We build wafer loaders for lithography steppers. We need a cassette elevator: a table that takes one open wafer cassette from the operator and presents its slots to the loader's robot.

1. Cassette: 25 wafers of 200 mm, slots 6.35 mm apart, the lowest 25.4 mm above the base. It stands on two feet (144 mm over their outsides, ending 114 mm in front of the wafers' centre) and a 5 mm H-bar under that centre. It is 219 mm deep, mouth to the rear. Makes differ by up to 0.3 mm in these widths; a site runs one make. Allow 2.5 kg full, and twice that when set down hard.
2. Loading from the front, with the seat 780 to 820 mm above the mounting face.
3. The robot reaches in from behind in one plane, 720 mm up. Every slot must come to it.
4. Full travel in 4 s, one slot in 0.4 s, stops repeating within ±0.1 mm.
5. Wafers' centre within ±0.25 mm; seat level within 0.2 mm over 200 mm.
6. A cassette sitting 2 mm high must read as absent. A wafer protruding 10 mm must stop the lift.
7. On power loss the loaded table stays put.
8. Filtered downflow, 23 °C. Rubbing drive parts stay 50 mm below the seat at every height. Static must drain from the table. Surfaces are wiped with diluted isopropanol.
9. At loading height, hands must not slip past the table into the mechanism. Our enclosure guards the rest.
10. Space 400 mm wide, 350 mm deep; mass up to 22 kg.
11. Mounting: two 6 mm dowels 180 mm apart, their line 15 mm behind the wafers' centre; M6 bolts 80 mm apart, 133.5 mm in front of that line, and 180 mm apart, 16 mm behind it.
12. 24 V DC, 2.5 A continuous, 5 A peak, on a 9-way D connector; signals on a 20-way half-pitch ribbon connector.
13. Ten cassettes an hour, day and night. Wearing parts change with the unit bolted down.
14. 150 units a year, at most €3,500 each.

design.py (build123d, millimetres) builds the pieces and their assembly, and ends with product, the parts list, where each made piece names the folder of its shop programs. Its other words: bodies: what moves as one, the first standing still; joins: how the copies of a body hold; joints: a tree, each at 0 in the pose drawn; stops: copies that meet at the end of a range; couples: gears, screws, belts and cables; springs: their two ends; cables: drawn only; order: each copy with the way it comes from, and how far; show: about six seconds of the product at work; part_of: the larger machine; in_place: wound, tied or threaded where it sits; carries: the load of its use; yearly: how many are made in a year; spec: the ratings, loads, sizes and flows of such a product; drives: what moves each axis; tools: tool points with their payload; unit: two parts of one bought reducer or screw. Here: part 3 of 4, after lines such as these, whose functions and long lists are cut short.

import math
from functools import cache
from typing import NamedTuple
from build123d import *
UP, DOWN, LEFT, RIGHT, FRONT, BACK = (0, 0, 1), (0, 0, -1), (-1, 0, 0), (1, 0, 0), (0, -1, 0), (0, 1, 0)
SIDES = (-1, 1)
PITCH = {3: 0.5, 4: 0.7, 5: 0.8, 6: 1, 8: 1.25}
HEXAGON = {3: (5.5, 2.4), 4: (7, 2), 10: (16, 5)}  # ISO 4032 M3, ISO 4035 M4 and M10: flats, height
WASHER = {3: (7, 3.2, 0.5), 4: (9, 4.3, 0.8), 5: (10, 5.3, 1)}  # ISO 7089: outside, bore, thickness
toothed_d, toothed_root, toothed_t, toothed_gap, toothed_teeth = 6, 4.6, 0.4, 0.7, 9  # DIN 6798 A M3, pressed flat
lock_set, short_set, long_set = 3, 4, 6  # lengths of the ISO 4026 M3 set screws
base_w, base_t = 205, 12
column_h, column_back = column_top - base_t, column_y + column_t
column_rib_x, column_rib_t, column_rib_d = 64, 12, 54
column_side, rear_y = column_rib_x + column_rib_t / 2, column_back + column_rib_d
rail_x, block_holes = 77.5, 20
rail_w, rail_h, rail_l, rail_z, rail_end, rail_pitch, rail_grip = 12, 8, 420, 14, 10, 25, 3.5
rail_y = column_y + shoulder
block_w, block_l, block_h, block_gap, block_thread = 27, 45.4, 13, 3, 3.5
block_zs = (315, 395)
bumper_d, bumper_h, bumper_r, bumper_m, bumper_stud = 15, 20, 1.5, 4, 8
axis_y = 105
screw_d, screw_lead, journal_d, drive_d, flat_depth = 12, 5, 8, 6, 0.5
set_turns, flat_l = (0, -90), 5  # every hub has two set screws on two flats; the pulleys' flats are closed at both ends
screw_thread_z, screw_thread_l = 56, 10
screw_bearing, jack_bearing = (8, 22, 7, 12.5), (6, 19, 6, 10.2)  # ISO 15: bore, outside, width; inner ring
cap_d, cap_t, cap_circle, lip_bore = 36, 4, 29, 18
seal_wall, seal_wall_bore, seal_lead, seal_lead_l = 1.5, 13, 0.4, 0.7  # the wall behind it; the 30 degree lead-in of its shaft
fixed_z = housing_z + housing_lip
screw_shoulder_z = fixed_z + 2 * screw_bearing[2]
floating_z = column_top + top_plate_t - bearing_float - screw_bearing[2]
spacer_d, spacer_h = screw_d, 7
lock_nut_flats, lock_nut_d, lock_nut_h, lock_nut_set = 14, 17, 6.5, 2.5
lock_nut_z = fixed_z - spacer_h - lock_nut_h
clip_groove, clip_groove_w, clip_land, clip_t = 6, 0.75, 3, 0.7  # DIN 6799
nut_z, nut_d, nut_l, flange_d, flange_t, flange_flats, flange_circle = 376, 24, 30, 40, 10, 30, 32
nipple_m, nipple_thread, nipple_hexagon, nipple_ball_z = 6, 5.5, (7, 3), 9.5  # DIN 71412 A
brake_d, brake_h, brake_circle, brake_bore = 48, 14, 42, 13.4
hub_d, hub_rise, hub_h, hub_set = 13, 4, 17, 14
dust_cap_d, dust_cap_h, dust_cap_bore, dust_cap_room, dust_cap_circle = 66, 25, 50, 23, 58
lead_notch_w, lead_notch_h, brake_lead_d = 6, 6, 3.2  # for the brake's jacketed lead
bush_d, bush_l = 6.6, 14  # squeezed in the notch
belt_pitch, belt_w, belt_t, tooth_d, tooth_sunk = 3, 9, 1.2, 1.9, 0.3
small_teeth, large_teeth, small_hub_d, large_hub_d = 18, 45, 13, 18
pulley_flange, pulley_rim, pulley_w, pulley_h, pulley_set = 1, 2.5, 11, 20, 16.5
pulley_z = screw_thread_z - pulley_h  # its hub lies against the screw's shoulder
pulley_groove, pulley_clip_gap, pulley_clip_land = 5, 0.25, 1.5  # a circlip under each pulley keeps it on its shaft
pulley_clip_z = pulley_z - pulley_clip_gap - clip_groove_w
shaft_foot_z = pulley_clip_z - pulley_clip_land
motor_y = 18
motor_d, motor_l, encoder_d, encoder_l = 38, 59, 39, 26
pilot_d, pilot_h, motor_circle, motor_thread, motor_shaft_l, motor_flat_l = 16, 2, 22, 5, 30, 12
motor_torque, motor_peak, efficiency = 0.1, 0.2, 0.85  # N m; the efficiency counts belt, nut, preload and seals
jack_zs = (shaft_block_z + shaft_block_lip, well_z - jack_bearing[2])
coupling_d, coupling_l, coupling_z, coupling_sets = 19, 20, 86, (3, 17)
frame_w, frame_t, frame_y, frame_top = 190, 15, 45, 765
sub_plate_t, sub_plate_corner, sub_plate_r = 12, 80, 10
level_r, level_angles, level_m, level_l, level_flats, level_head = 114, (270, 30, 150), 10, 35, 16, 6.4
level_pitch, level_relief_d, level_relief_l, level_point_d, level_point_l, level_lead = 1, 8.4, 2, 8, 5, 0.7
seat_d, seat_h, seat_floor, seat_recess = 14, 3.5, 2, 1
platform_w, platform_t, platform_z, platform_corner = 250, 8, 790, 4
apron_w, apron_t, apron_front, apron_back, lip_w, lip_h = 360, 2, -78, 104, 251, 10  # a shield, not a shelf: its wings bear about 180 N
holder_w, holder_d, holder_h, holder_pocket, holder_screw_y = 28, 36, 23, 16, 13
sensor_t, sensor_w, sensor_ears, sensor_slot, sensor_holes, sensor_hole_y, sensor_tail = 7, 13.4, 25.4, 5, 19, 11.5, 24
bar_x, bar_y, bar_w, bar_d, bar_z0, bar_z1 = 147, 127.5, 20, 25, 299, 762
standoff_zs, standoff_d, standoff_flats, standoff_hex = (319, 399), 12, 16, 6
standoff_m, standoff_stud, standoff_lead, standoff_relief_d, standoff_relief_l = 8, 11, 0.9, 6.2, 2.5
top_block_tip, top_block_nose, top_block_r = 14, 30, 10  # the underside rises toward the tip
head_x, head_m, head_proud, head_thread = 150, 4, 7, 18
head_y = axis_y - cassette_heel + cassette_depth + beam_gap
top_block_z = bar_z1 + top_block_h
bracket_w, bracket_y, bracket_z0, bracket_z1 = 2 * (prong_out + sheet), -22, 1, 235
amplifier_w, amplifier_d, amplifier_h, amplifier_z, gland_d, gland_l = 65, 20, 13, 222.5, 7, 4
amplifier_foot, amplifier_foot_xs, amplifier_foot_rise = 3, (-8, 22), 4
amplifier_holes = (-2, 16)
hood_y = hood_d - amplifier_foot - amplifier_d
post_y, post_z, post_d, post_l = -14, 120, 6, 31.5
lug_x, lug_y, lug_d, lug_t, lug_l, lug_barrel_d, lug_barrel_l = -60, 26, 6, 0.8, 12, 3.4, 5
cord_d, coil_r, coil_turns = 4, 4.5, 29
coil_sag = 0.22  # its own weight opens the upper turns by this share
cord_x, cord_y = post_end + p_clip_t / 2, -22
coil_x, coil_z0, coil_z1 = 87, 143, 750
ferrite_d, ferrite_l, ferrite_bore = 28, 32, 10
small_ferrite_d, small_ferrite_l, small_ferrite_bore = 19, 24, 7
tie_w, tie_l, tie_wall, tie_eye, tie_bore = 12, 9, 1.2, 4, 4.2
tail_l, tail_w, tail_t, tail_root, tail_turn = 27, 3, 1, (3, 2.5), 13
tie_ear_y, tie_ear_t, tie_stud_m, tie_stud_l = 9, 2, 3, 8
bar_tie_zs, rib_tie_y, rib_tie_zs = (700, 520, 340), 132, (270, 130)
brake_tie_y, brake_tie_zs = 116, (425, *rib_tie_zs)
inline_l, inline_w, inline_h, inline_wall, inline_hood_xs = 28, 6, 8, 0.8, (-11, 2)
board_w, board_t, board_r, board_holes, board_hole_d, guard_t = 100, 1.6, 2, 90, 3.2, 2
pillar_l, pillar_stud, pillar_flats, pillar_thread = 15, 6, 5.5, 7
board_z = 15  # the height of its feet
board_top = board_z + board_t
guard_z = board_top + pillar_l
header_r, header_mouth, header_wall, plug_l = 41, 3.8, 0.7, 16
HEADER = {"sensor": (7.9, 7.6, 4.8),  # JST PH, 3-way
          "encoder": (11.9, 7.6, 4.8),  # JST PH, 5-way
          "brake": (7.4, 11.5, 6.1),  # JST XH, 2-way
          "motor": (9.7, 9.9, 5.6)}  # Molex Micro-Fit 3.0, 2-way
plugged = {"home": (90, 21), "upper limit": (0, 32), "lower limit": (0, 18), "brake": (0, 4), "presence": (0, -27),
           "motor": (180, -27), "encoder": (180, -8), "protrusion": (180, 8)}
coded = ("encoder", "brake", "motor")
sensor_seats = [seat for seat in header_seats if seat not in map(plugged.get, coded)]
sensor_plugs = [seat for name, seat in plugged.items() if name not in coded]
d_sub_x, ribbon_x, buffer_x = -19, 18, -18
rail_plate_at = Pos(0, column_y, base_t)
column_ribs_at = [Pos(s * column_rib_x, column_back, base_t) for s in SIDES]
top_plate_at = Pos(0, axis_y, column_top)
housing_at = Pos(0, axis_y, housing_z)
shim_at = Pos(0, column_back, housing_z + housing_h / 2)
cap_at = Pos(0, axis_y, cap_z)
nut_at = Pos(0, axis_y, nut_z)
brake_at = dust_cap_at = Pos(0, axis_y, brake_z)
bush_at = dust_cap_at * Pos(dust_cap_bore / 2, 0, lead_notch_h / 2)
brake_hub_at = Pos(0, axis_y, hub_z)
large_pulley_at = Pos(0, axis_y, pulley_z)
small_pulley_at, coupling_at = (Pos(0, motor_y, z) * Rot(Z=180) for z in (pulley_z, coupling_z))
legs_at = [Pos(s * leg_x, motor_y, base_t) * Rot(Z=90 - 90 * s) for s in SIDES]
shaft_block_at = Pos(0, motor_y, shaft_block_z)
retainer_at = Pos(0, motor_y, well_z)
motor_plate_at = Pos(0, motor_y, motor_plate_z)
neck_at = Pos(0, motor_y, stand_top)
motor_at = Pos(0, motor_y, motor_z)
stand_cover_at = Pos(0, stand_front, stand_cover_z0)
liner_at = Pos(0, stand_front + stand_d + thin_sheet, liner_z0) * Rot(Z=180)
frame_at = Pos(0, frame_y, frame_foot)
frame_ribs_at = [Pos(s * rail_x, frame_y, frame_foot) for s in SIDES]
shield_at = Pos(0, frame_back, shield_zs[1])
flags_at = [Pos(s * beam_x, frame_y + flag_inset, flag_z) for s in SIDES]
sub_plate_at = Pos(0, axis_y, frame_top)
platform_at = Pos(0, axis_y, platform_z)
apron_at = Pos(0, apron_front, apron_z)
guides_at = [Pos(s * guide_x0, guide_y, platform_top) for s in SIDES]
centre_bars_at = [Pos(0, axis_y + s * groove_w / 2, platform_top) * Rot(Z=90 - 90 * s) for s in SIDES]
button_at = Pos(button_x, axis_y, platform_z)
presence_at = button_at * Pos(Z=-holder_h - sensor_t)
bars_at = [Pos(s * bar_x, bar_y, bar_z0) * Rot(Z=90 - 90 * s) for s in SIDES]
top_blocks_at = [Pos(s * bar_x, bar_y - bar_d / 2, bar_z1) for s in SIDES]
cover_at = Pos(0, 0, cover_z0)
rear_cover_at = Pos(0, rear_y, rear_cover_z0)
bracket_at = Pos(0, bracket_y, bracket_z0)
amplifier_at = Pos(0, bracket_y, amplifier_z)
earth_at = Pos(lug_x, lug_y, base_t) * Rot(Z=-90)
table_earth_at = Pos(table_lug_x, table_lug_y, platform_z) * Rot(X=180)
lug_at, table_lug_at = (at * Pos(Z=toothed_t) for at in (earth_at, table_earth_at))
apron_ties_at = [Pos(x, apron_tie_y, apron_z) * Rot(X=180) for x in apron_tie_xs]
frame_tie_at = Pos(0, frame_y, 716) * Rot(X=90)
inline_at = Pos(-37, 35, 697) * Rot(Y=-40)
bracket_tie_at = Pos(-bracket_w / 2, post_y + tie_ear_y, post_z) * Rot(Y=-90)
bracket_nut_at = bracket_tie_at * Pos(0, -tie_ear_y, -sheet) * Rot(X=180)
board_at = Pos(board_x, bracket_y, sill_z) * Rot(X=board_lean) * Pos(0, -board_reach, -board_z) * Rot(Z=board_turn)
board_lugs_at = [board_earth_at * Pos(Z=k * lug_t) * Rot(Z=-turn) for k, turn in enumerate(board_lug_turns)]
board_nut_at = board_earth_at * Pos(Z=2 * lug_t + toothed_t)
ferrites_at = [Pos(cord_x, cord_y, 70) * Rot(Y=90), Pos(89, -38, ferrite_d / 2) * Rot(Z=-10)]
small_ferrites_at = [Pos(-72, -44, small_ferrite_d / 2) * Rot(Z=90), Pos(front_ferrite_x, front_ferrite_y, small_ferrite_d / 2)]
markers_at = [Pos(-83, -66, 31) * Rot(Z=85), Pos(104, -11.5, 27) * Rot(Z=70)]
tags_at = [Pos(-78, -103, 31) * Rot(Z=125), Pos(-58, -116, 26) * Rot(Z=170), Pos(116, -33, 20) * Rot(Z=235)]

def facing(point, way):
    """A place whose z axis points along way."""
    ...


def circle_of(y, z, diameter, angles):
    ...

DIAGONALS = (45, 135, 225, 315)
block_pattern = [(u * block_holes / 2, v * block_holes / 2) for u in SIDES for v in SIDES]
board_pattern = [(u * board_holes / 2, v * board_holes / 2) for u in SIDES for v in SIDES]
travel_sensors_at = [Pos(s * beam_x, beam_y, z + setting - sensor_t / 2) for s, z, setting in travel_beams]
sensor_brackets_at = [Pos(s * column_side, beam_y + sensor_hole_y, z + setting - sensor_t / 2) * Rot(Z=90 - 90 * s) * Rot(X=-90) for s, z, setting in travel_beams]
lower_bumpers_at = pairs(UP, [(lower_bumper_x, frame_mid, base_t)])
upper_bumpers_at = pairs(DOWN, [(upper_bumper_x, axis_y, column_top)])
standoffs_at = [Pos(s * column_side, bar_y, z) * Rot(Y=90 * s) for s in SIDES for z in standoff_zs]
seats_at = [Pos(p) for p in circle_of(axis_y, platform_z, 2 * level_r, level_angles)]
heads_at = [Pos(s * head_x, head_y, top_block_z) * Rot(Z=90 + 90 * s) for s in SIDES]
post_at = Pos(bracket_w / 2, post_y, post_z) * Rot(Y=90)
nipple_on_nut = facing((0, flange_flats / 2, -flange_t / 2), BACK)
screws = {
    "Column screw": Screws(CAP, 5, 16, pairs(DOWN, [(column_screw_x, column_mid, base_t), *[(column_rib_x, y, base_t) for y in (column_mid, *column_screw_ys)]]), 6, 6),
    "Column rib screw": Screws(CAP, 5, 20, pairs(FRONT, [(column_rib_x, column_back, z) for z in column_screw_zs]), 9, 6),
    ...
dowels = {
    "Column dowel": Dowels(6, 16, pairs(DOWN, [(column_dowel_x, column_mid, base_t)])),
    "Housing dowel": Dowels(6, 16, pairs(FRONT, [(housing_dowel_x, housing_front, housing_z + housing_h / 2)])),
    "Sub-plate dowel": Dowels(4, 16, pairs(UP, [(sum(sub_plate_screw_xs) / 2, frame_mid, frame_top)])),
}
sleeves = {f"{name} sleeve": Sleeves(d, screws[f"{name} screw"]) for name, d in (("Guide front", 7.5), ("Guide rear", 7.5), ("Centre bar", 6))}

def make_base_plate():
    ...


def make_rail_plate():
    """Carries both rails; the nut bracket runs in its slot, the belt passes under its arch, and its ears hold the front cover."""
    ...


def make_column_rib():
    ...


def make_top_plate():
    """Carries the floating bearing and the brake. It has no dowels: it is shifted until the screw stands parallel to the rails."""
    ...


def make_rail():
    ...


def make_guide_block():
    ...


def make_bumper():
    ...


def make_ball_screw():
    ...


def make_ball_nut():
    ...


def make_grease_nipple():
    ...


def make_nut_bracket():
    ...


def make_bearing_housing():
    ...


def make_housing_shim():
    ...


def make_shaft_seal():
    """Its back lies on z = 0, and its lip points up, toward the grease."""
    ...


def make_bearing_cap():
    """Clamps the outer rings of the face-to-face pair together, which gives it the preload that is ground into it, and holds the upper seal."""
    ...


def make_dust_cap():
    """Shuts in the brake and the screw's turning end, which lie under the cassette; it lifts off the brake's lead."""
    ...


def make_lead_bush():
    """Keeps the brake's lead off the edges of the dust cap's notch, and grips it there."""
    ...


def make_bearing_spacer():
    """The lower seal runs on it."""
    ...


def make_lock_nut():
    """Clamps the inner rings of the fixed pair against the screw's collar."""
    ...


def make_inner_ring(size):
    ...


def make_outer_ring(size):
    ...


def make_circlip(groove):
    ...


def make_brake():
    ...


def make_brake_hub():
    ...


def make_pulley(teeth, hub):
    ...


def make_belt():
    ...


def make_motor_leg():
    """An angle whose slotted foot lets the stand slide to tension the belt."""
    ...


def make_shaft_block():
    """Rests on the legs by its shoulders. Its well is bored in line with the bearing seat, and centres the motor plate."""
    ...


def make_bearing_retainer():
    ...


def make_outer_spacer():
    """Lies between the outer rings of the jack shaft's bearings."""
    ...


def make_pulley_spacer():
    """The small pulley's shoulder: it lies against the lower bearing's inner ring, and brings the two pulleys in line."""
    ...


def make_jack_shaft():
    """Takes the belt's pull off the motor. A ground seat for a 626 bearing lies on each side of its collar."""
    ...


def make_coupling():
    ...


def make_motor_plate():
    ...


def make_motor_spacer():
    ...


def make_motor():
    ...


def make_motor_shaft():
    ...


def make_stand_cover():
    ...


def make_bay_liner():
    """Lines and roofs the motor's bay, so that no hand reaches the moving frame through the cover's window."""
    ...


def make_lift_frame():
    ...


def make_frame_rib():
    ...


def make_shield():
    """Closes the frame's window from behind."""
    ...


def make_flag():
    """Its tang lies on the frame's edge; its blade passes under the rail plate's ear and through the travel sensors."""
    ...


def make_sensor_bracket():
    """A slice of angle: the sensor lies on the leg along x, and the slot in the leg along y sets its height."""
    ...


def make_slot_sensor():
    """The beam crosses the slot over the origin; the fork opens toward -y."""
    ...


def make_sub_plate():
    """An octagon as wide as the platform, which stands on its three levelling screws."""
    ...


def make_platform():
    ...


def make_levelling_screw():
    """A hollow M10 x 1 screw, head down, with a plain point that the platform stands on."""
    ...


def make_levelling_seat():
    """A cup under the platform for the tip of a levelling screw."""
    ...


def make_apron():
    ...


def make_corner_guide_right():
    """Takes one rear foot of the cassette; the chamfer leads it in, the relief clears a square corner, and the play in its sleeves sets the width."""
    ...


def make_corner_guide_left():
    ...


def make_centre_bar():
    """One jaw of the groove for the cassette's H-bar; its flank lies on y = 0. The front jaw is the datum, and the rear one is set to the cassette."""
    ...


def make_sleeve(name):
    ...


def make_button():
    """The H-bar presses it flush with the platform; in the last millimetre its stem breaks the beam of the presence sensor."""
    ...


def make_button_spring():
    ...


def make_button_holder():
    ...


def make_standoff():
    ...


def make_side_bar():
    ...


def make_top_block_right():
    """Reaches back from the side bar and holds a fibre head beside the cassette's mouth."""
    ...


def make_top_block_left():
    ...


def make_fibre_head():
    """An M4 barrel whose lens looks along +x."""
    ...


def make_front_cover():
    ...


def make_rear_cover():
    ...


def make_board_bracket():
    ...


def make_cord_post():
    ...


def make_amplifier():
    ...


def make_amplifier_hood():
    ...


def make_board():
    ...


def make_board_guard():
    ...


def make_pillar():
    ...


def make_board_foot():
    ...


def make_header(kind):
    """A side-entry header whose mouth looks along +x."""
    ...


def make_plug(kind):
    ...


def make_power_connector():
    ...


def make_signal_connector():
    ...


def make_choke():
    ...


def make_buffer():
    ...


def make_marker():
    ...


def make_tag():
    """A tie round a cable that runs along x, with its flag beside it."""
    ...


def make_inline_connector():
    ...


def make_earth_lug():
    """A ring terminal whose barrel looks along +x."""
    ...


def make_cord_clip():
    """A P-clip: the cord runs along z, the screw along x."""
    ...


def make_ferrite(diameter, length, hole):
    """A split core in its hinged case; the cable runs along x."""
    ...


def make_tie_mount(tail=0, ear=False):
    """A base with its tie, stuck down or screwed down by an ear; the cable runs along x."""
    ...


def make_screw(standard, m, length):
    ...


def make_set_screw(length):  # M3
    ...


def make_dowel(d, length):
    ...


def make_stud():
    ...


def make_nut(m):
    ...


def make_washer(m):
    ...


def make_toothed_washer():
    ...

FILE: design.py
# ---------------------------------------------------------------- places of the repeated pieces

def header_at(way, along):
    return board_at * Rot(Z=way) * Pos(header_r, along, board_top)


def set_screws_at(hub_at, z, length):
    return [hub_at * Rot(Z=turn) * facing((0, drive_d / 2 - flat_depth + length, z), BACK) for turn in set_turns]


def washers_at(name):
    return [head * Pos(Z=-WASHER[screws[name].m][2]) for head in screws[name].heads]


places = {
    "Column rib": column_ribs_at,
    "Rail": [Pos(s * rail_x, rail_y, rail_z) for s in SIDES],
    "Guide block": [Pos(s * rail_x, rail_y, z) for z in block_zs for s in SIDES],
    "Bumper": lower_bumpers_at + upper_bumpers_at,
    "Fixed bearing inner": [Pos(0, axis_y, fixed_z + k * screw_bearing[2]) for k in range(2)],
    "Jack bearing inner": [Pos(0, motor_y, z) for z in jack_zs],
    "Shaft seal": [housing_at * Pos(Z=seal_wall), cap_at * Pos(Z=cap_t - seal_wall) * Rot(X=180)],
    "Short set screw": set_screws_at(brake_hub_at, hub_set, short_set) + set_screws_at(small_pulley_at, pulley_set, short_set),
    "Long set screw": set_screws_at(large_pulley_at, pulley_set, long_set) + [at for z in coupling_sets for at in set_screws_at(coupling_at, z, long_set)],
    "Pulley circlip": [at * Pos(Z=pulley_clip_z - pulley_z) * Rot(Z=-90) for at in (large_pulley_at, small_pulley_at)],
    "Motor leg": legs_at,
    "Centre bar": centre_bars_at,
    "Frame rib": frame_ribs_at,
    "Flag": flags_at,
    "Sensor bracket": sensor_brackets_at,
    "Travel sensor": travel_sensors_at,
    "Levelling seat": seats_at,
    "Levelling screw": [at * Pos(Z=-seat_floor - level_l) for at in seats_at],
    "Levelling nut": [at * Pos(Z=frame_top - platform_z - HEXAGON[10][1]) for at in seats_at],
    "Standoff": standoffs_at,
    "Side bar": bars_at,
    "Fibre head": heads_at,
    "Fibre head nut": [at * Pos(Z=z) for z in (0, -top_block_tip - HEXAGON[4][1]) for at in heads_at],
    "Apron tie": apron_ties_at,
    "Apron stud": [at * Pos(0, -tie_ear_y, -apron_t) for at in apron_ties_at],
    "Apron nut": [at * Pos(0, -tie_ear_y, tie_ear_t) for at in apron_ties_at],
    "Bar tie": [Pos(s * bar_x, bar_y + bar_d / 2, z) * Rot(-90, 0, 90) for s in SIDES for z in bar_tie_zs],
    "Rib tie": [Pos(s * column_side, rib_tie_y, z) * Rot(Y=90 * s) for s in SIDES for z in rib_tie_zs],
    "Brake tie": [Pos(column_side, brake_tie_y, z) * Rot(Y=90) for z in brake_tie_zs],
    "Ferrite": ferrites_at,
    "Small ferrite": small_ferrites_at,
    "Marker": markers_at,
    "Tag": tags_at,
    "Board foot": [board_at * Pos(x, y) for x, y in board_pattern],
    "Pillar": [board_at * Pos(x, y, board_top) for x, y in board_pattern],
    "Header": [header_at(*seat) for seat in sensor_seats],
    "Plug": [header_at(*seat) for seat in sensor_plugs],
    "Board earth lug": board_lugs_at,
}
places |= {f"{kind.title()} {half}": [header_at(*plugged[kind])] for kind in coded for half in ("header", "plug")}
places |= {"Fixed bearing outer": places["Fixed bearing inner"], "Jack bearing outer": places["Jack bearing inner"]}
places |= {name: joint.heads for name, joint in screws.items()}
washers = {f"{name} washer": f"{name} screw" for name in ("Top plate", "Foot", "Motor plate", "Guide front", "Guide rear", "Centre bar")}
places |= {name: washers_at(joint) for name, joint in washers.items()}
places |= {name: sleeve.joint.places for name, sleeve in sleeves.items()}
places |= {name: [place * Pos(Z=-joint.length / 2) for place in joint.places] for name, joint in dowels.items()}


def placed(name, piece):
    return [place * piece for place in places[name]]


def screwed(name):
    return placed(name, make_screw(*screws[name][:3]))


def washered(name):
    return placed(name, make_washer(screws[washers[name]].m))


def sleeved(name):
    return placed(name, make_sleeve(name))


def dowelled(name):
    return placed(name, make_dowel(*dowels[name][:2]))


if __name__ == "__main__":
    assembly = Compound(children=[
        Location() * make_base_plate(),  # Base plate-1
        rail_plate_at * make_rail_plate(),  # Rail plate-1
        *placed("Column rib", make_column_rib()),  # Column rib
        top_plate_at * make_top_plate(),  # Top plate-1
        *washered("Top plate washer"),  # Top plate washer
        *placed("Rail", make_rail()),  # Rail
        *placed("Guide block", make_guide_block()),  # Guide block
        *placed("Bumper", make_bumper()),  # Bumper
        Pos(0, axis_y, screw_shoulder_z) * make_ball_screw(),  # Ball screw-1
        nut_at * make_ball_nut(),  # Ball nut-1
        nut_at * nipple_on_nut * make_grease_nipple(),  # Grease nipple-1
        nut_at * make_nut_bracket(),  # Nut bracket-1
        housing_at * make_bearing_housing(),  # Bearing housing-1
        cap_at * make_bearing_cap(),  # Bearing cap-1
        shim_at * make_housing_shim(),  # Housing shim-1
        *placed("Shaft seal", make_shaft_seal()),  # Shaft seal
        *placed("Fixed bearing inner", make_inner_ring(screw_bearing)),  # Fixed bearing inner
        *placed("Fixed bearing outer", make_outer_ring(screw_bearing)),  # Fixed bearing outer
        Pos(0, axis_y, fixed_z - spacer_h) * make_bearing_spacer(),  # Bearing spacer-1
        Pos(0, axis_y, lock_nut_z) * make_lock_nut(),  # Lock nut-1
        facing((0, axis_y + journal_d / 2 + lock_set, lock_nut_z + lock_nut_set), BACK) * make_set_screw(lock_set),  # Lock nut set screw-1
        Pos(0, axis_y, floating_z) * make_inner_ring(screw_bearing),  # Floating bearing inner-1
        Pos(0, axis_y, floating_z) * make_outer_ring(screw_bearing),  # Floating bearing outer-1
        Pos(0, axis_y, floating_z + screw_bearing[2]) * make_circlip(clip_groove),  # Circlip-1
        dust_cap_at * make_dust_cap(),  # Dust cap-1
        bush_at * make_lead_bush(),  # Lead bush-1
        brake_at * make_brake(),  # Brake-1
        brake_hub_at * make_brake_hub(),  # Brake hub-1
        large_pulley_at * make_pulley(large_teeth, large_hub_d),  # Large pulley-1
        small_pulley_at * make_pulley(small_teeth, small_hub_d),  # Small pulley-1
        small_pulley_at * Pos(Z=pulley_h) * make_pulley_spacer(),  # Pulley spacer-1
        *placed("Pulley circlip", make_circlip(pulley_groove)),  # Pulley circlip
        Pos(0, motor_y, pulley_z + pulley_flange + (pulley_w - belt_w) / 2) * make_belt(),  # Belt-1
        *placed("Short set screw", make_set_screw(short_set)),  # Short set screw
        *placed("Long set screw", make_set_screw(long_set)),  # Long set screw
        *placed("Motor leg", make_motor_leg()),  # Motor leg
        *washered("Foot washer"),  # Foot washer
        shaft_block_at * make_shaft_block(),  # Shaft block-1
        *placed("Jack bearing inner", make_inner_ring(jack_bearing)),  # Jack bearing inner
        *placed("Jack bearing outer", make_outer_ring(jack_bearing)),  # Jack bearing outer
        Pos(0, motor_y, jack_zs[0] + jack_bearing[2]) * make_outer_spacer(),  # Outer spacer-1
        retainer_at * make_bearing_retainer(),  # Bearing retainer-1
        Pos(0, motor_y, shaft_foot_z) * Rot(Z=180) * make_jack_shaft(),  # Jack shaft-1
        coupling_at * make_coupling(),  # Coupling-1
        motor_plate_at * make_motor_plate(),  # Motor plate-1
        *washered("Motor plate washer"),  # Motor plate washer
        neck_at * make_motor_spacer(),  # Motor spacer-1
        motor_at * make_motor(),  # Motor-1
        motor_at * Rot(Z=180) * make_motor_shaft(),  # Motor shaft-1
        stand_cover_at * make_stand_cover(),  # Stand cover-1
        liner_at * make_bay_liner(),  # Bay liner-1
        frame_at * make_lift_frame(),  # Lift frame-1
        *placed("Frame rib", make_frame_rib()),  # Frame rib
        shield_at * make_shield(),  # Shield-1
        *placed("Flag", make_flag()),  # Flag
        *placed("Sensor bracket", make_sensor_bracket()),  # Sensor bracket
        *placed("Travel sensor", make_slot_sensor()),  # Travel sensor
        sub_plate_at * make_sub_plate(),  # Sub-plate-1
        *placed("Levelling screw", make_levelling_screw()),  # Levelling screw
        *placed("Levelling nut", make_nut(10)),  # Levelling nut
        *placed("Levelling seat", make_levelling_seat()),  # Levelling seat
        platform_at * make_platform(),  # Platform-1
        apron_at * make_apron(),  # Apron-1
        guides_at[0] * make_corner_guide_left(),  # Corner guide left-1
        guides_at[1] * make_corner_guide_right(),  # Corner guide right-1
        *placed("Centre bar", make_centre_bar()),  # Centre bar
        *sleeved("Guide front sleeve"),  # Guide front sleeve
        *sleeved("Guide rear sleeve"),  # Guide rear sleeve
        *sleeved("Centre bar sleeve"),  # Centre bar sleeve
        *washered("Guide front washer"),  # Guide front washer
        *washered("Guide rear washer"),  # Guide rear washer
        *washered("Centre bar washer"),  # Centre bar washer
        button_at * make_button(),  # Button-1
        button_at * Pos(Z=-holder_pocket) * make_button_spring(),  # Button spring-1
        button_at * make_button_holder(),  # Button holder-1
        presence_at * make_slot_sensor(),  # Presence sensor-1
        *placed("Standoff", make_standoff()),  # Standoff
        *placed("Side bar", make_side_bar()),  # Side bar
        top_blocks_at[0] * make_top_block_left(),  # Top block left-1
        top_blocks_at[1] * make_top_block_right(),  # Top block right-1
        *placed("Fibre head", make_fibre_head()),  # Fibre head
        *placed("Fibre head nut", make_nut(4)),  # Fibre head nut
        cover_at * make_front_cover(),  # Front cover-1
        rear_cover_at * make_rear_cover(),  # Rear cover-1
        bracket_at * make_board_bracket(),  # Board bracket-1
        amplifier_at * make_amplifier(),  # Amplifier-1
        amplifier_at * Pos(Y=hood_y) * make_amplifier_hood(),  # Amplifier hood-1
        post_at * make_cord_post(),  # Cord post-1
        Pos(cord_x, cord_y, post_z) * make_cord_clip(),  # Cord clip-1
        earth_at * make_toothed_washer(),  # Earth washer-1

        lug_at * make_earth_lug(),  # Earth lug-1
        table_earth_at * make_toothed_washer(),  # Table earth washer-1
        table_lug_at * make_earth_lug(),  # Table earth lug-1
        inline_at * make_inline_connector(),  # Inline connector-1
        frame_tie_at * make_tie_mount(tail_l),  # Frame tie-1
        *placed("Apron tie", make_tie_mount(ear=True)),  # Apron tie
        *placed("Apron stud", make_stud()),  # Apron stud
        *placed("Apron nut", make_nut(tie_stud_m)),  # Apron nut
        *placed("Bar tie", make_tie_mount()),  # Bar tie
        *placed("Rib tie", make_tie_mount()),  # Rib tie
        *placed("Brake tie", make_tie_mount()),  # Brake tie
        bracket_tie_at * make_tie_mount(ear=True),  # Bracket tie-1
        bracket_nut_at * make_nut(3),  # Bracket tie nut-1
        *placed("Ferrite", make_ferrite(ferrite_d, ferrite_l, ferrite_bore)),  # Ferrite
        *placed("Small ferrite", make_ferrite(small_ferrite_d, small_ferrite_l, small_ferrite_bore)),  # Small ferrite
        *placed("Marker", make_marker()),  # Marker
        *placed("Tag", make_tag()),  # Tag
        board_at * Pos(Z=board_z) * make_board(),  # Board-1
        board_at * Pos(Z=guard_z) * make_board_guard(),  # Board guard-1
        *placed("Board foot", make_board_foot()),  # Board foot
        *placed("Pillar", make_pillar()),  # Pillar
        board_at * Pos(0, 0, board_top) * make_choke(),  # Choke-1
        board_at * Pos(buffer_x, 0, board_top) * make_buffer(),  # Buffer-1
        *placed("Header", make_header("sensor")),  # Header
        *placed("Plug", make_plug("sensor")),  # Plug
        *placed("Encoder header", make_header("encoder")),  # Encoder header
        *placed("Encoder plug", make_plug("encoder")),  # Encoder plug
        *placed("Brake header", make_header("brake")),  # Brake header
        *placed("Brake plug", make_plug("brake")),  # Brake plug
        *placed("Motor header", make_header("motor")),  # Motor header
        *placed("Motor plug", make_plug("motor")),  # Motor plug
        *placed("Board earth lug", make_earth_lug()),  # Board earth lug
        board_nut_at * Pos(Z=-toothed_t) * make_toothed_washer(),  # Board earth washer-1
        board_nut_at * make_nut(3),  # Board earth nut-1
        board_at * Pos(d_sub_x, -board_w / 2, board_top) * make_power_connector(),  # Power connector-1
        board_at * Pos(ribbon_x, -board_w / 2, board_top) * make_signal_connector(),  # Signal connector-1
        *dowelled("Column dowel"),  # Column dowel
        *dowelled("Housing dowel"),  # Housing dowel
        *dowelled("Sub-plate dowel"),  # Sub-plate dowel
        *screwed("Column screw"),  # Column screw
        *screwed("Column rib screw"),  # Column rib screw
        *screwed("Top plate screw"),  # Top plate screw
        *screwed("Rail screw"),  # Rail screw
        *screwed("Housing screw"),  # Housing screw
        *screwed("Cap screw"),  # Cap screw
        *screwed("Dust cap screw"),  # Dust cap screw
        *screwed("Ball nut screw"),  # Ball nut screw
        *screwed("Brake screw"),  # Brake screw
        *screwed("Foot screw"),  # Foot screw
        *screwed("Shaft block screw"),  # Shaft block screw
        *screwed("Retainer screw"),  # Retainer screw
        *screwed("Motor plate screw"),  # Motor plate screw
        *screwed("Motor screw"),  # Motor screw
        *screwed("Stand cover screw"),  # Stand cover screw
        *screwed("Liner screw"),  # Liner screw
        *screwed("Guide block screw"),  # Guide block screw
        *screwed("Nut bracket screw"),  # Nut bracket screw
        *screwed("Frame rib screw"),  # Frame rib screw
        *screwed("Shield screw"),  # Shield screw
        *screwed("Flag screw"),  # Flag screw
        *screwed("Sub-plate screw"),  # Sub-plate screw
        *screwed("Pull screw"),  # Pull screw
        *screwed("Apron screw"),  # Apron screw
        *screwed("Guide front screw"),  # Guide front screw
        *screwed("Guide rear screw"),  # Guide rear screw
        *screwed("Centre bar screw"),  # Centre bar screw
        *screwed("Holder screw"),  # Holder screw
        *screwed("Presence sensor screw"),  # Presence sensor screw
        *screwed("Travel sensor screw"),  # Travel sensor screw
        *screwed("Sensor bracket screw"),  # Sensor bracket screw
        *screwed("Side bar screw"),  # Side bar screw
        *screwed("Top block screw"),  # Top block screw
        *screwed("Front cover screw"),  # Front cover screw
        *screwed("Rear cover screw"),  # Rear cover screw
        *screwed("Board bracket screw"),  # Board bracket screw
        *screwed("Amplifier screw"),  # Amplifier screw
        *screwed("Cord post screw"),  # Cord post screw
        *screwed("Cord clip screw"),  # Cord clip screw
        *screwed("Bracket tie screw"),  # Bracket tie screw
        *screwed("Earth screw"),  # Earth screw
        *screwed("Table earth screw"),  # Table earth screw
        *screwed("Board earth screw"),  # Board earth screw
        *screwed("Board screw"),  # Board screw
        *screwed("Guard screw"),  # Guard screw
    ])


# ---------------------------------------------------------------- wiring

def course(points):
    """The points with a direction at each; the longer of two runs keeps its direction the more."""
    points = [Vector(p) for p in points]
    return [(p, (points[min(k + 1, len(points) - 1)] - points[max(k - 1, 0)]).normalized()) for k, p in enumerate(points)]


def cable(body, d, colour, points):
    return {"d": d, "finish": f"{colour} plastic", "through": [[body, [round(v, 2) for v in p], [round(v, 3) for v in way]] for p, way in course(points)]}


def twisted(body, colours, points, d=1.3, lay=20):
    """One cable for each wire of a twisted set."""
    stations, eye = course(points), d / 2 / math.sin(math.pi / len(colours)) + 0.05
    path = Wire([Edge.make_spline([a, b], [way_a, way_b]) for (a, way_a), (b, way_b) in zip(stations, stations[1:])])
    steps, across, wires = round(4 * path.length / lay), Vector(1, 2, 3), [[] for _ in colours]
    for k in range(steps + 1):
        centre, way = path @ (k / steps), path % (k / steps)
        across = way.cross(across).normalized()  # a quarter turn at each step
        for n, wire in enumerate(wires):
            turn = 2 * math.pi * n / len(colours)
            wire.append(centre + (across * math.cos(turn) + way.cross(across) * math.sin(turn)) * eye)
    return [cable(body, d, colour, wire) for colour, wire in zip(colours, wires)]


def along(at, *xs, y=0, z=0):
    """Points on a line parallel to the x axis of a place."""
    return [(at * Pos(x, y, z)).position for x in xs]


def into_plug(name):
    return along(header_at(*plugged[name]), plug_l + 3, plug_l, z=HEADER.get(name, HEADER["sensor"])[2] / 2)


def from_lug(at):
    return along(at, lug_l, lug_l + 3, z=(lug_barrel_d + lug_t) / 2)


def with_earth_core(wires, points):
    """The last wire of a twisted set starts along those points instead."""
    earth = wires[-1]["through"]
    earth[:len(points) + 1] = cable(earth[0][0], 0, BLACK, [*points, earth[len(points)][1]])["through"]
    return wires


def from_sensor(at):
    return [(at * Pos(0, sensor_tail + run, sensor_t / 2)).position for run in (0, 6)]


def through_tie(at, way=1):
    return along(at, *[way * x for x in (-7, -4.5, 4.5, 7)], z=tie_eye)


def down_the_rib(s):
    return [(s * 92, 138, 350), (s * 84, 139, 310), *[(s * (column_side + tie_eye), rib_tie_y, z + run) for z in rib_tie_zs for run in (10, 0, -10)]]


def down_the_bar(s):
    y = bar_y + bar_d / 2 + tie_eye
    return [(s * head_x, head_y, top_block_z - head_thread), (s * head_x, head_y, 782), (s * head_x, head_y - 2, 776), (s * head_x, head_y - 18, 768), (s * 148, 162, 755),
            (s * bar_x, y, 725), *[(s * bar_x, y, z) for z in bar_tie_zs], (s * bar_x, y, 325)]


def coiled_cord(below, above):
    """The coil hangs plumb between its two tails."""
    # Its upper turns ride with the lift and close up between the lower ones
    steps, stations = 8 * coil_turns, []
    for k in range(-4, steps):
        share = k / steps
        centre = Vector(coil_x, cord_y, coil_z0 + (coil_z1 - coil_z0) * share * (1 - coil_sag * (1 - share)))
        if k == 8 * (coil_turns // 2 + 1) + 2:
            fixed = len(below) + len(stations) + 1
            stations += [centre + Vector(0, 0, s * 0.2) for s in SIDES]
        else:
            stations.append(centre + Vector(coil_r, 0, 0).rotate(Axis.Z, 45 * k))
    cord = cable("lift", cord_d, BLACK, [*below, *stations, *above])
    for station in cord["through"][:fixed]:
        station[0] = "base"
    for station in cord["through"][fixed - 1:fixed + 1]:
        station[2] = [-0.1, 0, 1]
    return cord


def through_ferrite(y, z):
    return along(ferrites_at[1], ferrite_l / 2 + 4, ferrite_l / 2 - 2, 2 - ferrite_l / 2, -ferrite_l / 2 - 2, y=y, z=z)


gland_x, gland_y = amplifier_w / 2 + gland_l, bracket_y - amplifier_foot - amplifier_d / 2
BLACK, WHITE, RED, ORANGE, BROWN, GREY, DARK = "#1c1b1a", "#e6e2da", "#b0302a", "#e0821e", "#5a2c1c", "#8d8a86", "#4a4640"
fibre_run = [(-153, 138, 258), (-144, 128, 235), (-129, 112, 210), (-115, 95, 187), (-108, 30, 138), (-106, -5, 111), (-95, -17, 80), (-78, -19, 78),
             (-65, -12, 100), *along(bracket_tie_at, -7, 7, y=0.6, z=tie_eye), (-62, -20, 175), (-60, -29, 205)]

# Supplies, from the host through the board's two connectors; the servo amplifier, stop button and interlocks are the host's:
#   24 V DC, 0.2 A: power connector, 1 A fuse and reverse diode on the board, for the sensors and the 5 V regulator
#   motor     24 V PWM, 1.8 A (3.6 A peak): power connector, 5 A motor plug, red and black pair of 0.5 mm2 through the small ferrite
#   brake     24 V, 0.25 A, shut without current: the host switches its +24 V leg, and its return is 0 V, so a wire that touches the frame blows its
#             0.5 A fuse and shuts it; power connector, brake plug, orange and brown pair, jacketed up the right rib, lead bush
#   encoder   5 V, 0.05 A from the board's regulator: encoder plug, grey cable; channels A and B to the signal connector
#   home, upper and lower limit   24 V, 0.03 A each: signal connector, a plug and three twisted wires each
#   presence  24 V, 0.03 A: signal connector, presence plug, three cores of the coiled cord, in-line connector, three twisted wires
#   protrusion amplifier   24 V, 0.04 A: signal connector, protrusion plug, dark cable; one fibre to each head
#   frame earth   ties the frame to 0 V and the connectors' shells: lug on the base plate, black lead of 1 mm2, the board's earth screw
#   table earth   drains static: lug under the platform, in-line connector, fourth core of the coiled cord, the board's earth screw
# Every lead also reaches the board on its bracket, host connectors down.
cord_end = (56, -66, 7)  # where the cord's jacket ends, under the board
cord_top_end, brake_jacket_end = (-50, 35, 697), (75, 117, 70)
cables = [
    *twisted("base", (RED, BLACK), [(-motor_d / 2 + 0.5, motor_y, 170), (-28, motor_y, 169), (-40, 14, 153), (-47, 12, 124), (-56, 9, 112), (-62, 3, 107), (-63, -5, 102),
                                    (-70, -13, 84), (-86, -16, 68), (-93, -22, 42), (-82, -22, 18), *along(small_ferrites_at[0], 16, 10, -10, -16),
                                    (-74, -80, 18), (-69, -95, 26), *into_plug("motor")], d=1.6),
    cable("base", 4.5, GREY, [(-encoder_d / 2, motor_y, 198), (-30, motor_y, 198), (-52, 10, 194), (-62, -6, 175), (-69, -21, 142), (-82, -35, 112), (-91, -45, 86),
                              (-94, -59, 63), (-90, -82, 42), *along(tags_at[0], 10, 3, -3, -7), *along(tags_at[1], 5, 2, -2, -4), *into_plug("encoder")]),
    *twisted("base", (WHITE, WHITE, BLACK), [*from_sensor(travel_sensors_at[0]), *down_the_rib(-1), (-88, 118, 80), (-108, 88, 48), (-114, 60, 35), (-122, 35, 28),
                                             (-120, 10, 21), (-111, -12, 19), (-99, -27, 22), (-86, -44, 29), *along(markers_at[0], 11, -11), (-80, -87, 22), (-66, -86, 8),
                                             (-49, -70, 8), (-52, -50, 14), (-57, -38, 27), *into_plug("home")]),
    *twisted("base", (RED, ORANGE, BROWN), [*from_sensor(travel_sensors_at[1]), *down_the_rib(1), (92, 130, 98), (116, 116, 78), (119, 90, 61), (126, 55, 50), (126, 10, 39),
                                            (122, -18, 26), *along(tags_at[2], -3, 3), *through_ferrite(2, 1), (62, -32, 24), (50, -29, 39), (42, -20, 42), (37, -13, 40), *into_plug("upper limit")]),
    *twisted("base", (RED, ORANGE, BROWN), [*from_sensor(travel_sensors_at[2]), (103, 131, 72), (113, 120, 64), (115, 90, 58), (121, 55, 48), (121, 10, 37),
                                            (116, -22, 17), (114, -38, 14), *through_ferrite(-2, 1), (61, -35, 21), (52, -30, 31), (45, -25, 36), *into_plug("lower limit")]),
    cable("base", brake_lead_d, BLACK, [*along(bush_at, (brake_d - dust_cap_bore) / 2, bush_l / 2, bush_l, bush_l + 3), (54, 108, 452), (66, 113, 453), (73, 115, 449),
                                        (75, brake_tie_y, 441), *[point for tie in places["Brake tie"] for point in through_tie(tie)], brake_jacket_end]),
    *twisted("base", (ORANGE, BROWN), [brake_jacket_end, (84, 116, 40), (102, 106, 32), (111, 85, 46),
                                       (116, 55, 46), (114, 15, 32), *along(markers_at[1], 10, -5, -9), (103, -23, 22), (111, -27, 13), (112, -37, 10),
                                       *through_ferrite(0, -2), (62, -39, 14), (60, -39, 26), (55, -35, 34), *into_plug("brake")]),
    cable("base", 2, BLACK, [*from_lug(lug_at), (-62, 3, 19), (-64, -4, 24), (-71, -9, 24), (-78, -13, 18), (-84, -18, 11), (-83, -23, 4), (-74, -24, 2), (-58, -28, 2),
                             (-47, -48, 2), (-42, -78, 2), (-28, -94, 4), (-8, -92, 12), *from_lug(board_lugs_at[0])[::-1]]),
    cable("base", 1.3, BLACK, [cord_end, (52, -76, 7), (48, -88, 9), (53, -92, 14), (57, -82, 19), (51, -72, 23), *from_lug(board_lugs_at[1])[::-1]]),
    cable("base", 3.6, DARK, [(gland_x, gland_y, amplifier_z), (gland_x + 4, gland_y, amplifier_z), (51, -32, 215), (56, -28, 190), (60, -26, 119), (61, -26, 58),
                              (58, -26, 30), (56, -25, 17), (47, -31, 9), (36, -70, 7), (28, -110, 8), *along(small_ferrites_at[1], 18, 10, -10, -16),
                              (-33, -125, 9), (-45, -129, 14), (-46, -127, 22), *into_plug("protrusion")]),
    cable("base", 1.3, BLACK, [*down_the_bar(-1), (-155, 143, 285), *fibre_run, (-50, gland_y + 1, 218), *[(-gland_x - run, gland_y, amplifier_z - 1.5) for run in (4, 0)]]),
    cable("base", 1.3, BLACK, [*down_the_bar(1), (130, 146, 308), (70, 145, 312), (-70, 145, 314), (-128, 145, 302), *[(x - 0.5, y - 1.3, z + 1) for x, y, z in fibre_run],
                               (-51, gland_y + 1, 221), *[(-gland_x - run, gland_y, amplifier_z + 1.5) for run in (4, 0)]]),
    *twisted("base", (RED, WHITE, WHITE), [cord_end, (61, -74, 7), (80, -77, 13), (88, -67, 25), (79, -58, 31), *into_plug("presence")]),
    coiled_cord([cord_end, (58, -54, 6), (64, -42, 4), (66, -27, 8), (69, -20, 24), (82, -21, 39), *[(cord_x, cord_y, z) for z in (52, 60, post_z - 4, post_z + 4, post_z + 7)]],
                [(89, -30, 755), (85, -50, 768), (81, -66, 779), *through_tie(places["Apron tie"][1], -1), *through_tie(places["Apron tie"][0], -1), (-84, -58, 784),
                 (-72, -20, 783), (-45, 45, 782), (-39, 68, 779), (-39, 70, 765), (-39, 52, 760), (-38, 37, 752), (-37, 35, 727), (-44, 35, 706), cord_top_end]),
    *twisted("lift", (RED, WHITE, RED, BLACK), [cord_top_end, (-54, 35, 691), *along(inline_at, -inline_l / 2 - 5, -inline_l / 2)], d=1.1, lay=10),
    *with_earth_core(twisted("lift", (RED, WHITE, BLACK, BLACK),
                             [*from_sensor(presence_at), (42, 141, 762), (51, 130, 760), (53, 100, 760), (45, 60, 760), (42, 39, 756), (38, 37, 732), (27, 39, 718),
                              *through_tie(frame_tie_at, -1), (-15, 40.5, 711), *along(inline_at, inline_l / 2 + 4, inline_l / 2)]),
                     [*from_lug(table_lug_at), (30, 146, 782), (33, 145, 770), (39, 143, 763)]),
]


# ---------------------------------------------------------------- product

def every(*names):
    """All copies of those pieces."""
    return [f"{name}-{k + 1}" for name in names for k in range(len(places.get(name, [name])))]


def some(name, *numbers):
    return [f"{name}-{k}" for k in numbers]


def put(copies, way, travel=60):
    return {"put": every(copies) if isinstance(copies, str) else copies, "from": way, "travel": travel}


def from_both_sides(name, travel=60):
    return [put([copy for copy, at in zip(every(name), places[name]) if s * at.position.X > 0], (s, 0, 0), travel) for s in SIDES]


def bearing(name, k=1):
    return [f"{name} inner-{k}", f"{name} outer-{k}"]


def thread(male, m, start, end, pitch=None):
    return {"male": male, "d": m, "pitch": pitch or PITCH[m], "from": start, "to": end}


def set_threads(outside, *zs):
    return [thread(False, 3, *[[round(v, 2) for v in Vector(0, d / 2, z).rotate(Axis.Z, turn)] for d in (outside, drive_d)]) for z in zs for turn in set_turns]


def made(material, finish, *names):
    return {name: {"folder": name.lower().replace(" ", "_").replace("-", "_"), "material": material, "finish": finish} for name in names}


def bought(what, material, finish, grams, *threads):
    return {"bought": what, "material": material, "finish": finish, "grams": grams} | ({"threads": threads} if threads else {})


GUIDE = "miniature linear guide size 12, rail 420 with two long blocks"
BALL_SCREW = "ground ball screw 12 x 5 with flanged nut and machined ends"
FIXED_BEARING = "angular contact ball bearing 708A P5, 8 x 22 x 7, of a matched face-to-face pair (DF), preload 50 N"
BRAKE = "spring-applied brake 24 V 6 W 0.6 N m"
MOTOR = "DC servo motor 24 V 30 W, 0.1 N m at 3000 rpm, with 500-line encoder"
AMPLIFIER = "fibre-optic sensor amplifier 24 V 1 W"
TIE = "adhesive cable tie mount 12 x 12 with its tie"
STEEL, IVORY, BLUE = "bearing steel 100Cr6", "#e4dfc8 plastic", "#27468c plastic"

pieces = {
    **made("aluminium 6061-T6", "#6c6b6e anodised", "Lift frame", "Sub-plate"),
    **made("aluminium 6061-T6", "#45464b anodised", "Rail plate", "Motor leg"),
    **made("aluminium 6061-T6", "aluminium", "Base plate", "Column rib", "Top plate", "Nut bracket", "Bearing housing", "Shaft block", "Motor plate", "Motor spacer",
           "Dust cap", "Frame rib", "Platform", "Button holder", "Side bar", "Top block left", "Top block right"),
    **made("aluminium 6063-T6", "aluminium", "Sensor bracket"),
    **made("stainless steel 303", "stainless steel", "Bearing cap", "Bearing spacer", "Outer spacer", "Pulley spacer", "Jack shaft", "Levelling screw", "Levelling seat",
           "Standoff", "Cord post", *sleeves),
    **made("stainless steel 304", "stainless steel", "Bearing retainer", "Housing shim", "Shield", "Apron", "Button spring",
           "Front cover", "Rear cover", "Board bracket"),
    **made("stainless spring steel 301", "stainless steel", "Flag"),  # hard-rolled, so that a knock leaves it in line with the sensors
    **made("stainless steel 304", "steel", "Stand cover", "Bay liner"),  # matt mill finish
    **made("acetal (POM)", "black plastic", "Corner guide left", "Corner guide right", "Centre bar"),  # antistatic grade
    **made("acetal (POM)", "white plastic", "Button"),
    **made("FR4", "#1f7a55 plastic", "Board"),
    **made("PC", "clear", "Board guard"),  # stands isopropanol
    "Rail": bought(GUIDE, "stainless steel 440C", "steel", 273),
    "Guide block": bought(GUIDE, "stainless steel 440C", "steel", 54, *[thread(False, 3, (u, -block_h, v), (u, block_thread - block_h, v)) for u, v in block_pattern]),
    "Bumper": bought("urethane bumper 15 x 20 with M4 stud", "rubber PU", "black rubber", 7, thread(True, 4, (0, 0, 0), (0, 0, -bumper_stud))),
    "Ball screw": bought(BALL_SCREW, STEEL, "steel", 310,
                         thread(True, 8, (0, 0, screw_thread_z + screw_thread_l - screw_shoulder_z), (0, 0, screw_thread_z - screw_shoulder_z), 1)),
    "Ball nut": bought(BALL_SCREW, STEEL, "steel", 145, thread(False, nipple_m, *[(0, flange_flats / 2 - deep, -flange_t / 2) for deep in (0, nipple_thread + 1)])),
    "Fixed bearing inner": bought(FIXED_BEARING, STEEL, "steel", 4),
    "Fixed bearing outer": bought(FIXED_BEARING, STEEL, "steel", 8),
    "Shaft seal": bought("single-lip sealing ring G 12 x 18 x 3", "rubber NBR", "black rubber", 1),
    "Floating bearing inner": {"bought": "BEARING 608"},
    "Floating bearing outer": {"bought": "BEARING 608"},
    "Jack bearing inner": {"bought": "BEARING 626"},
    "Jack bearing outer": {"bought": "BEARING 626"},
    "Grease nipple": bought("grease nipple DIN 71412 A, M6 x 1", "stainless steel 303", "stainless steel", 3, thread(True, nipple_m, (0, 0, 0), (0, 0, -nipple_thread))),
    "Lock nut": bought("bearing lock nut M8 x 1, 14 across flats, with brass pad", "steel C45", "blackened steel", 7, thread(False, journal_d, (0, 0, 0), (0, 0, lock_nut_h), 1),
                       thread(False, 3, (0, lock_nut_flats / 2, lock_nut_set), (0, journal_d / 2, lock_nut_set))),
    "Lock nut set screw": {"bought": f"ISO4026 M3x{lock_set}"},
    "Circlip": {"bought": f"DIN6799 {clip_groove}"},
    "Pulley circlip": {"bought": f"DIN6799 {pulley_groove}"},
    "Brake": bought(BRAKE, "steel C45", "blackened steel", 165),
    "Brake hub": bought(BRAKE, "steel C45", "steel", 13, *set_threads(hub_d, hub_set)),
    "Large pulley": bought("timing pulley 3M, 45 teeth, for a 9 mm belt, bore 6", "aluminium 6061-T6", "aluminium", 52, *set_threads(large_hub_d, pulley_set)),
    "Small pulley": bought("timing pulley 3M, 18 teeth, for a 9 mm belt, bore 6", "aluminium 6061-T6", "aluminium", 8, *set_threads(small_hub_d, pulley_set)),
    "Belt": bought("timing belt 270-3M-9", "rubber PU", "black rubber", 6),
    "Coupling": bought("slit coupling 19 x 20, bores 6 and 6", "aluminium 7075-T6", "aluminium", 13, *set_threads(coupling_d, *coupling_sets)),
    "Motor": bought(MOTOR, "steel DC01", "black paint", 440, *[thread(False, 3, (x, y, 0), (x, y, motor_thread)) for x, y, _ in circle_of(0, 0, motor_circle, DIAGONALS)]),
    "Motor shaft": bought(MOTOR, "stainless steel 420", "steel", 20),
    "Short set screw": {"bought": f"ISO4026 M3x{short_set}"},
    "Long set screw": {"bought": f"ISO4026 M3x{long_set}"},
    **{name: {"bought": f"ISO7089 M{screws[joint].m}", "finish": "stainless steel"} for name, joint in washers.items()},
    "Levelling nut": {"bought": "ISO4035 M10x1", "finish": "stainless steel"},
    "Travel sensor": bought("slotted optical sensor 24 V 0.7 W, slot 5", "PBT-GF30", "black plastic", 4),
    "Presence sensor": bought("slotted optical sensor 24 V 0.7 W, slot 5, dark-on", "PBT-GF30", "black plastic", 4),
    "Fibre head": bought("side-view through-beam fibre head M4", "stainless steel 303", "stainless steel", 2, thread(True, 4, (0, 0, 3), (0, 0, -head_thread))),
    "Fibre head nut": {"bought": "ISO4035 M4", "finish": "stainless steel"},
    "Amplifier": bought(AMPLIFIER, "PC", "#4b4d58 plastic", 24, *[thread(False, 3, (x, 0, 0), (x, -8, 0)) for x in amplifier_holes]),
    "Amplifier hood": bought(AMPLIFIER, "PC", "clear", 1),
    "Cord clip": bought("nylon P-clip for a 4 mm cable", "PA6", IVORY, 1),
    **{name: bought("crimp ring terminal M3 for 0.25 to 1.5 mm2", "copper", "nickel", 0.5) for name in ("Earth lug", "Table earth lug", "Board earth lug")},
    **{name: bought("serrated lock washer DIN 6798 A, M3", "stainless spring steel 301", "stainless steel", 0.05)
       for name in ("Earth washer", "Table earth washer", "Board earth washer")},
    **{name: {"bought": "ISO4032 M3", "finish": "stainless steel"} for name in ("Board earth nut", "Apron nut", "Bracket tie nut")},
    "Apron stud": {"bought": f"STUD M{tie_stud_m}x{tie_stud_l}", "finish": "stainless steel"},
    "Lead bush": bought("rubber cable bush 3.2 x 6.6 x 14", "rubber EPDM", "black rubber", 0.5),
    "Marker": bought("cable marker sleeve 6 x 18", "PVC", "white plastic", 0.4),
    "Tag": bought("marker cable tie, flag 24 x 7", "PA6", IVORY, 0.3),
    "Inline connector": bought("wire-to-wire plug and socket, 4-way, 2.0 pitch", "PA6", "black plastic", 2),
    "Frame tie": bought(f"{TIE}, tail left on", "PA6", IVORY, 1),
    **{name: bought("cable tie mount with a 3.2 fixing hole and its tie", "PA6", IVORY, 0.7) for name in ("Apron tie", "Bracket tie")},
    **{name: bought(TIE, "PA6", IVORY, 0.5) for name in ("Bar tie", "Rib tie", "Brake tie")},
    "Ferrite": bought("clip-on ferrite 28 x 32 for a 10 mm bundle", "ferrite", "black plastic", 60),
    "Small ferrite": bought("clip-on ferrite 19 x 24 for a 7 mm bundle", "ferrite", "black plastic", 28),
    "Pillar": bought("hexagon pillar M3 x 15, male and female", "brass C360", "nickel", 4,
                     thread(True, 3, (0, 0, 0), (0, 0, -pillar_stud)), thread(False, 3, (0, 0, pillar_l), (0, 0, pillar_l - pillar_thread))),
    "Board foot": bought(f"hexagon pillar M3 x {board_z}, tapped through", "brass C360", "nickel", 3, thread(False, 3, (0, 0, board_z), (0, 0, 0))),
    "Header": bought("side-entry header JST PH, 3-way, 2.0 pitch, 2 A", "PA6", IVORY, 0.3),
    "Plug": bought("crimp plug JST PH, 3-way, with sleeve", "PA6", BLUE, 0.4),
    "Encoder header": bought("side-entry header JST PH, 5-way, 2.0 pitch, 2 A", "PA6", IVORY, 0.5),
    "Encoder plug": bought("crimp plug JST PH, 5-way, with sleeve", "PA6", BLUE, 0.6),
    "Brake header": bought("side-entry header JST XH, 2-way, 2.5 pitch, 3 A", "PA6", IVORY, 0.4),
    "Brake plug": bought("crimp plug JST XH, 2-way, with sleeve", "PA6", BLUE, 0.5),
    "Motor header": bought("side-entry header Micro-Fit 3.0, 2-way, 5 A", "PA6", "black plastic", 0.6),
    "Motor plug": bought("latching crimp plug Micro-Fit 3.0, 2-way, for 0.5 mm2, with sleeve", "PA6", "black plastic", 0.6),
    "Choke": bought("surface-mount choke 100 uH 0.5 A", "ferrite", "black plastic", 1),
    "Buffer": bought("Schmitt buffer 74HC14, SO-14", "epoxy moulding compound", "black plastic", 0.2),
    "Power connector": bought("D-sub 9-way right-angle connector, IEC 60807-3", "steel DC01", "nickel", 9),
    "Signal connector": bought("half-pitch ribbon connector, 20-way, right-angle", "zinc", "nickel", 12),
    **{name: {"bought": f"{joint.standard} M{joint.m}x{joint.length}", "finish": "stainless steel"} for name, joint in screws.items()},
    **{name: {"bought": f"ISO2338 {joint.d}x{joint.length}", "finish": "stainless steel"} for name, joint in dowels.items()},
}

# Threads where two made pieces screw together
pieces["Standoff"]["threads"] = [thread(True, standoff_m, (0, 0, -standoff_relief_l), (0, 0, -standoff_stud))]
pieces["Column rib"]["threads"] = [thread(False, standoff_m, *[(s * column_rib_t / 2, bar_y - column_back, z - base_t) for s in SIDES]) for z in standoff_zs]
pieces["Levelling screw"]["threads"] = [thread(True, level_m, (0, 0, level_relief_l), (0, 0, level_l - level_point_l), level_pitch)]
pieces["Sub-plate"]["threads"] = [thread(False, level_m, (x, y, 0), (x, y, sub_plate_t), level_pitch) for x, y, _ in circle_of(0, 0, 2 * level_r, level_angles)]

board_down, board_up = (tuple(board_at.z_axis.direction * s) for s in SIDES)
headers, plugs = ([half.title(), *[f"{kind.title()} {half}" for kind in coded]] for half in ("header", "plug"))
nest = {f"Corner guide {hand}-1": [f"Guide {end} sleeve-{k}" for end in ("front", "rear")] for k, hand in ((1, "left"), (2, "right"))}
nest |= {f"Centre bar-{k}": some("Centre bar sleeve", 2 * k - 1, 2 * k) for k in (1, 2)}
thrust_per_torque = large_teeth / small_teeth * 2000 * math.pi / screw_lead * efficiency  # N at the lift for 1 N m at the motor
rated_thrust, peak_thrust = (5 * math.floor(torque * thrust_per_torque / 5) for torque in (motor_torque, motor_peak))
payload_kg = 3
payload_newtons = 10 * payload_kg
slot_pitch = 6.35  # 200 mm open cassette

product = {
    "name": "Wafer loader cassette elevator",
    "yearly": 150,
    "part_of": "wafer loader of a stepper",  # whose enclosure guards the moving frame and its flags
    "pieces": pieces,
    "bodies": {
        "base": ["Base plate-1"],
        "lift": every("Lift frame", "Frame rib", "Frame rib screw", "Shield", "Shield screw", "Flag", "Flag screw", "Guide block", "Guide block screw",
                      "Ball nut", "Grease nipple", "Ball nut screw", "Nut bracket", "Nut bracket screw", "Sub-plate", "Sub-plate screw", "Sub-plate dowel",
                      "Levelling screw", "Levelling nut", "Levelling seat", "Pull screw", "Platform", "Apron", "Apron screw", "Corner guide left", "Corner guide right", "Guide front screw",
                      "Guide rear screw", "Centre bar", "Centre bar screw", *sleeves, "Guide front washer", "Guide rear washer", "Centre bar washer",
                      "Button holder", "Holder screw", "Button spring", "Presence sensor",
                      "Presence sensor screw", "Frame tie", "Apron tie", "Apron stud", "Apron nut", "Inline connector", "Table earth washer", "Table earth lug", "Table earth screw"),
        "screw": [*every("Ball screw", "Fixed bearing inner", "Floating bearing inner", "Bearing spacer", "Lock nut", "Lock nut set screw", "Circlip", "Large pulley", "Brake hub"),
                  "Pulley circlip-1", *some("Short set screw", 1, 2), *some("Long set screw", 1, 2)],
        "rotor": [*every("Jack shaft", "Jack bearing inner", "Small pulley", "Pulley spacer", "Coupling", "Motor shaft"),
                  "Pulley circlip-2", *some("Short set screw", 3, 4), *some("Long set screw", 3, 4, 5, 6)],
        "button": ["Button-1"],
    },
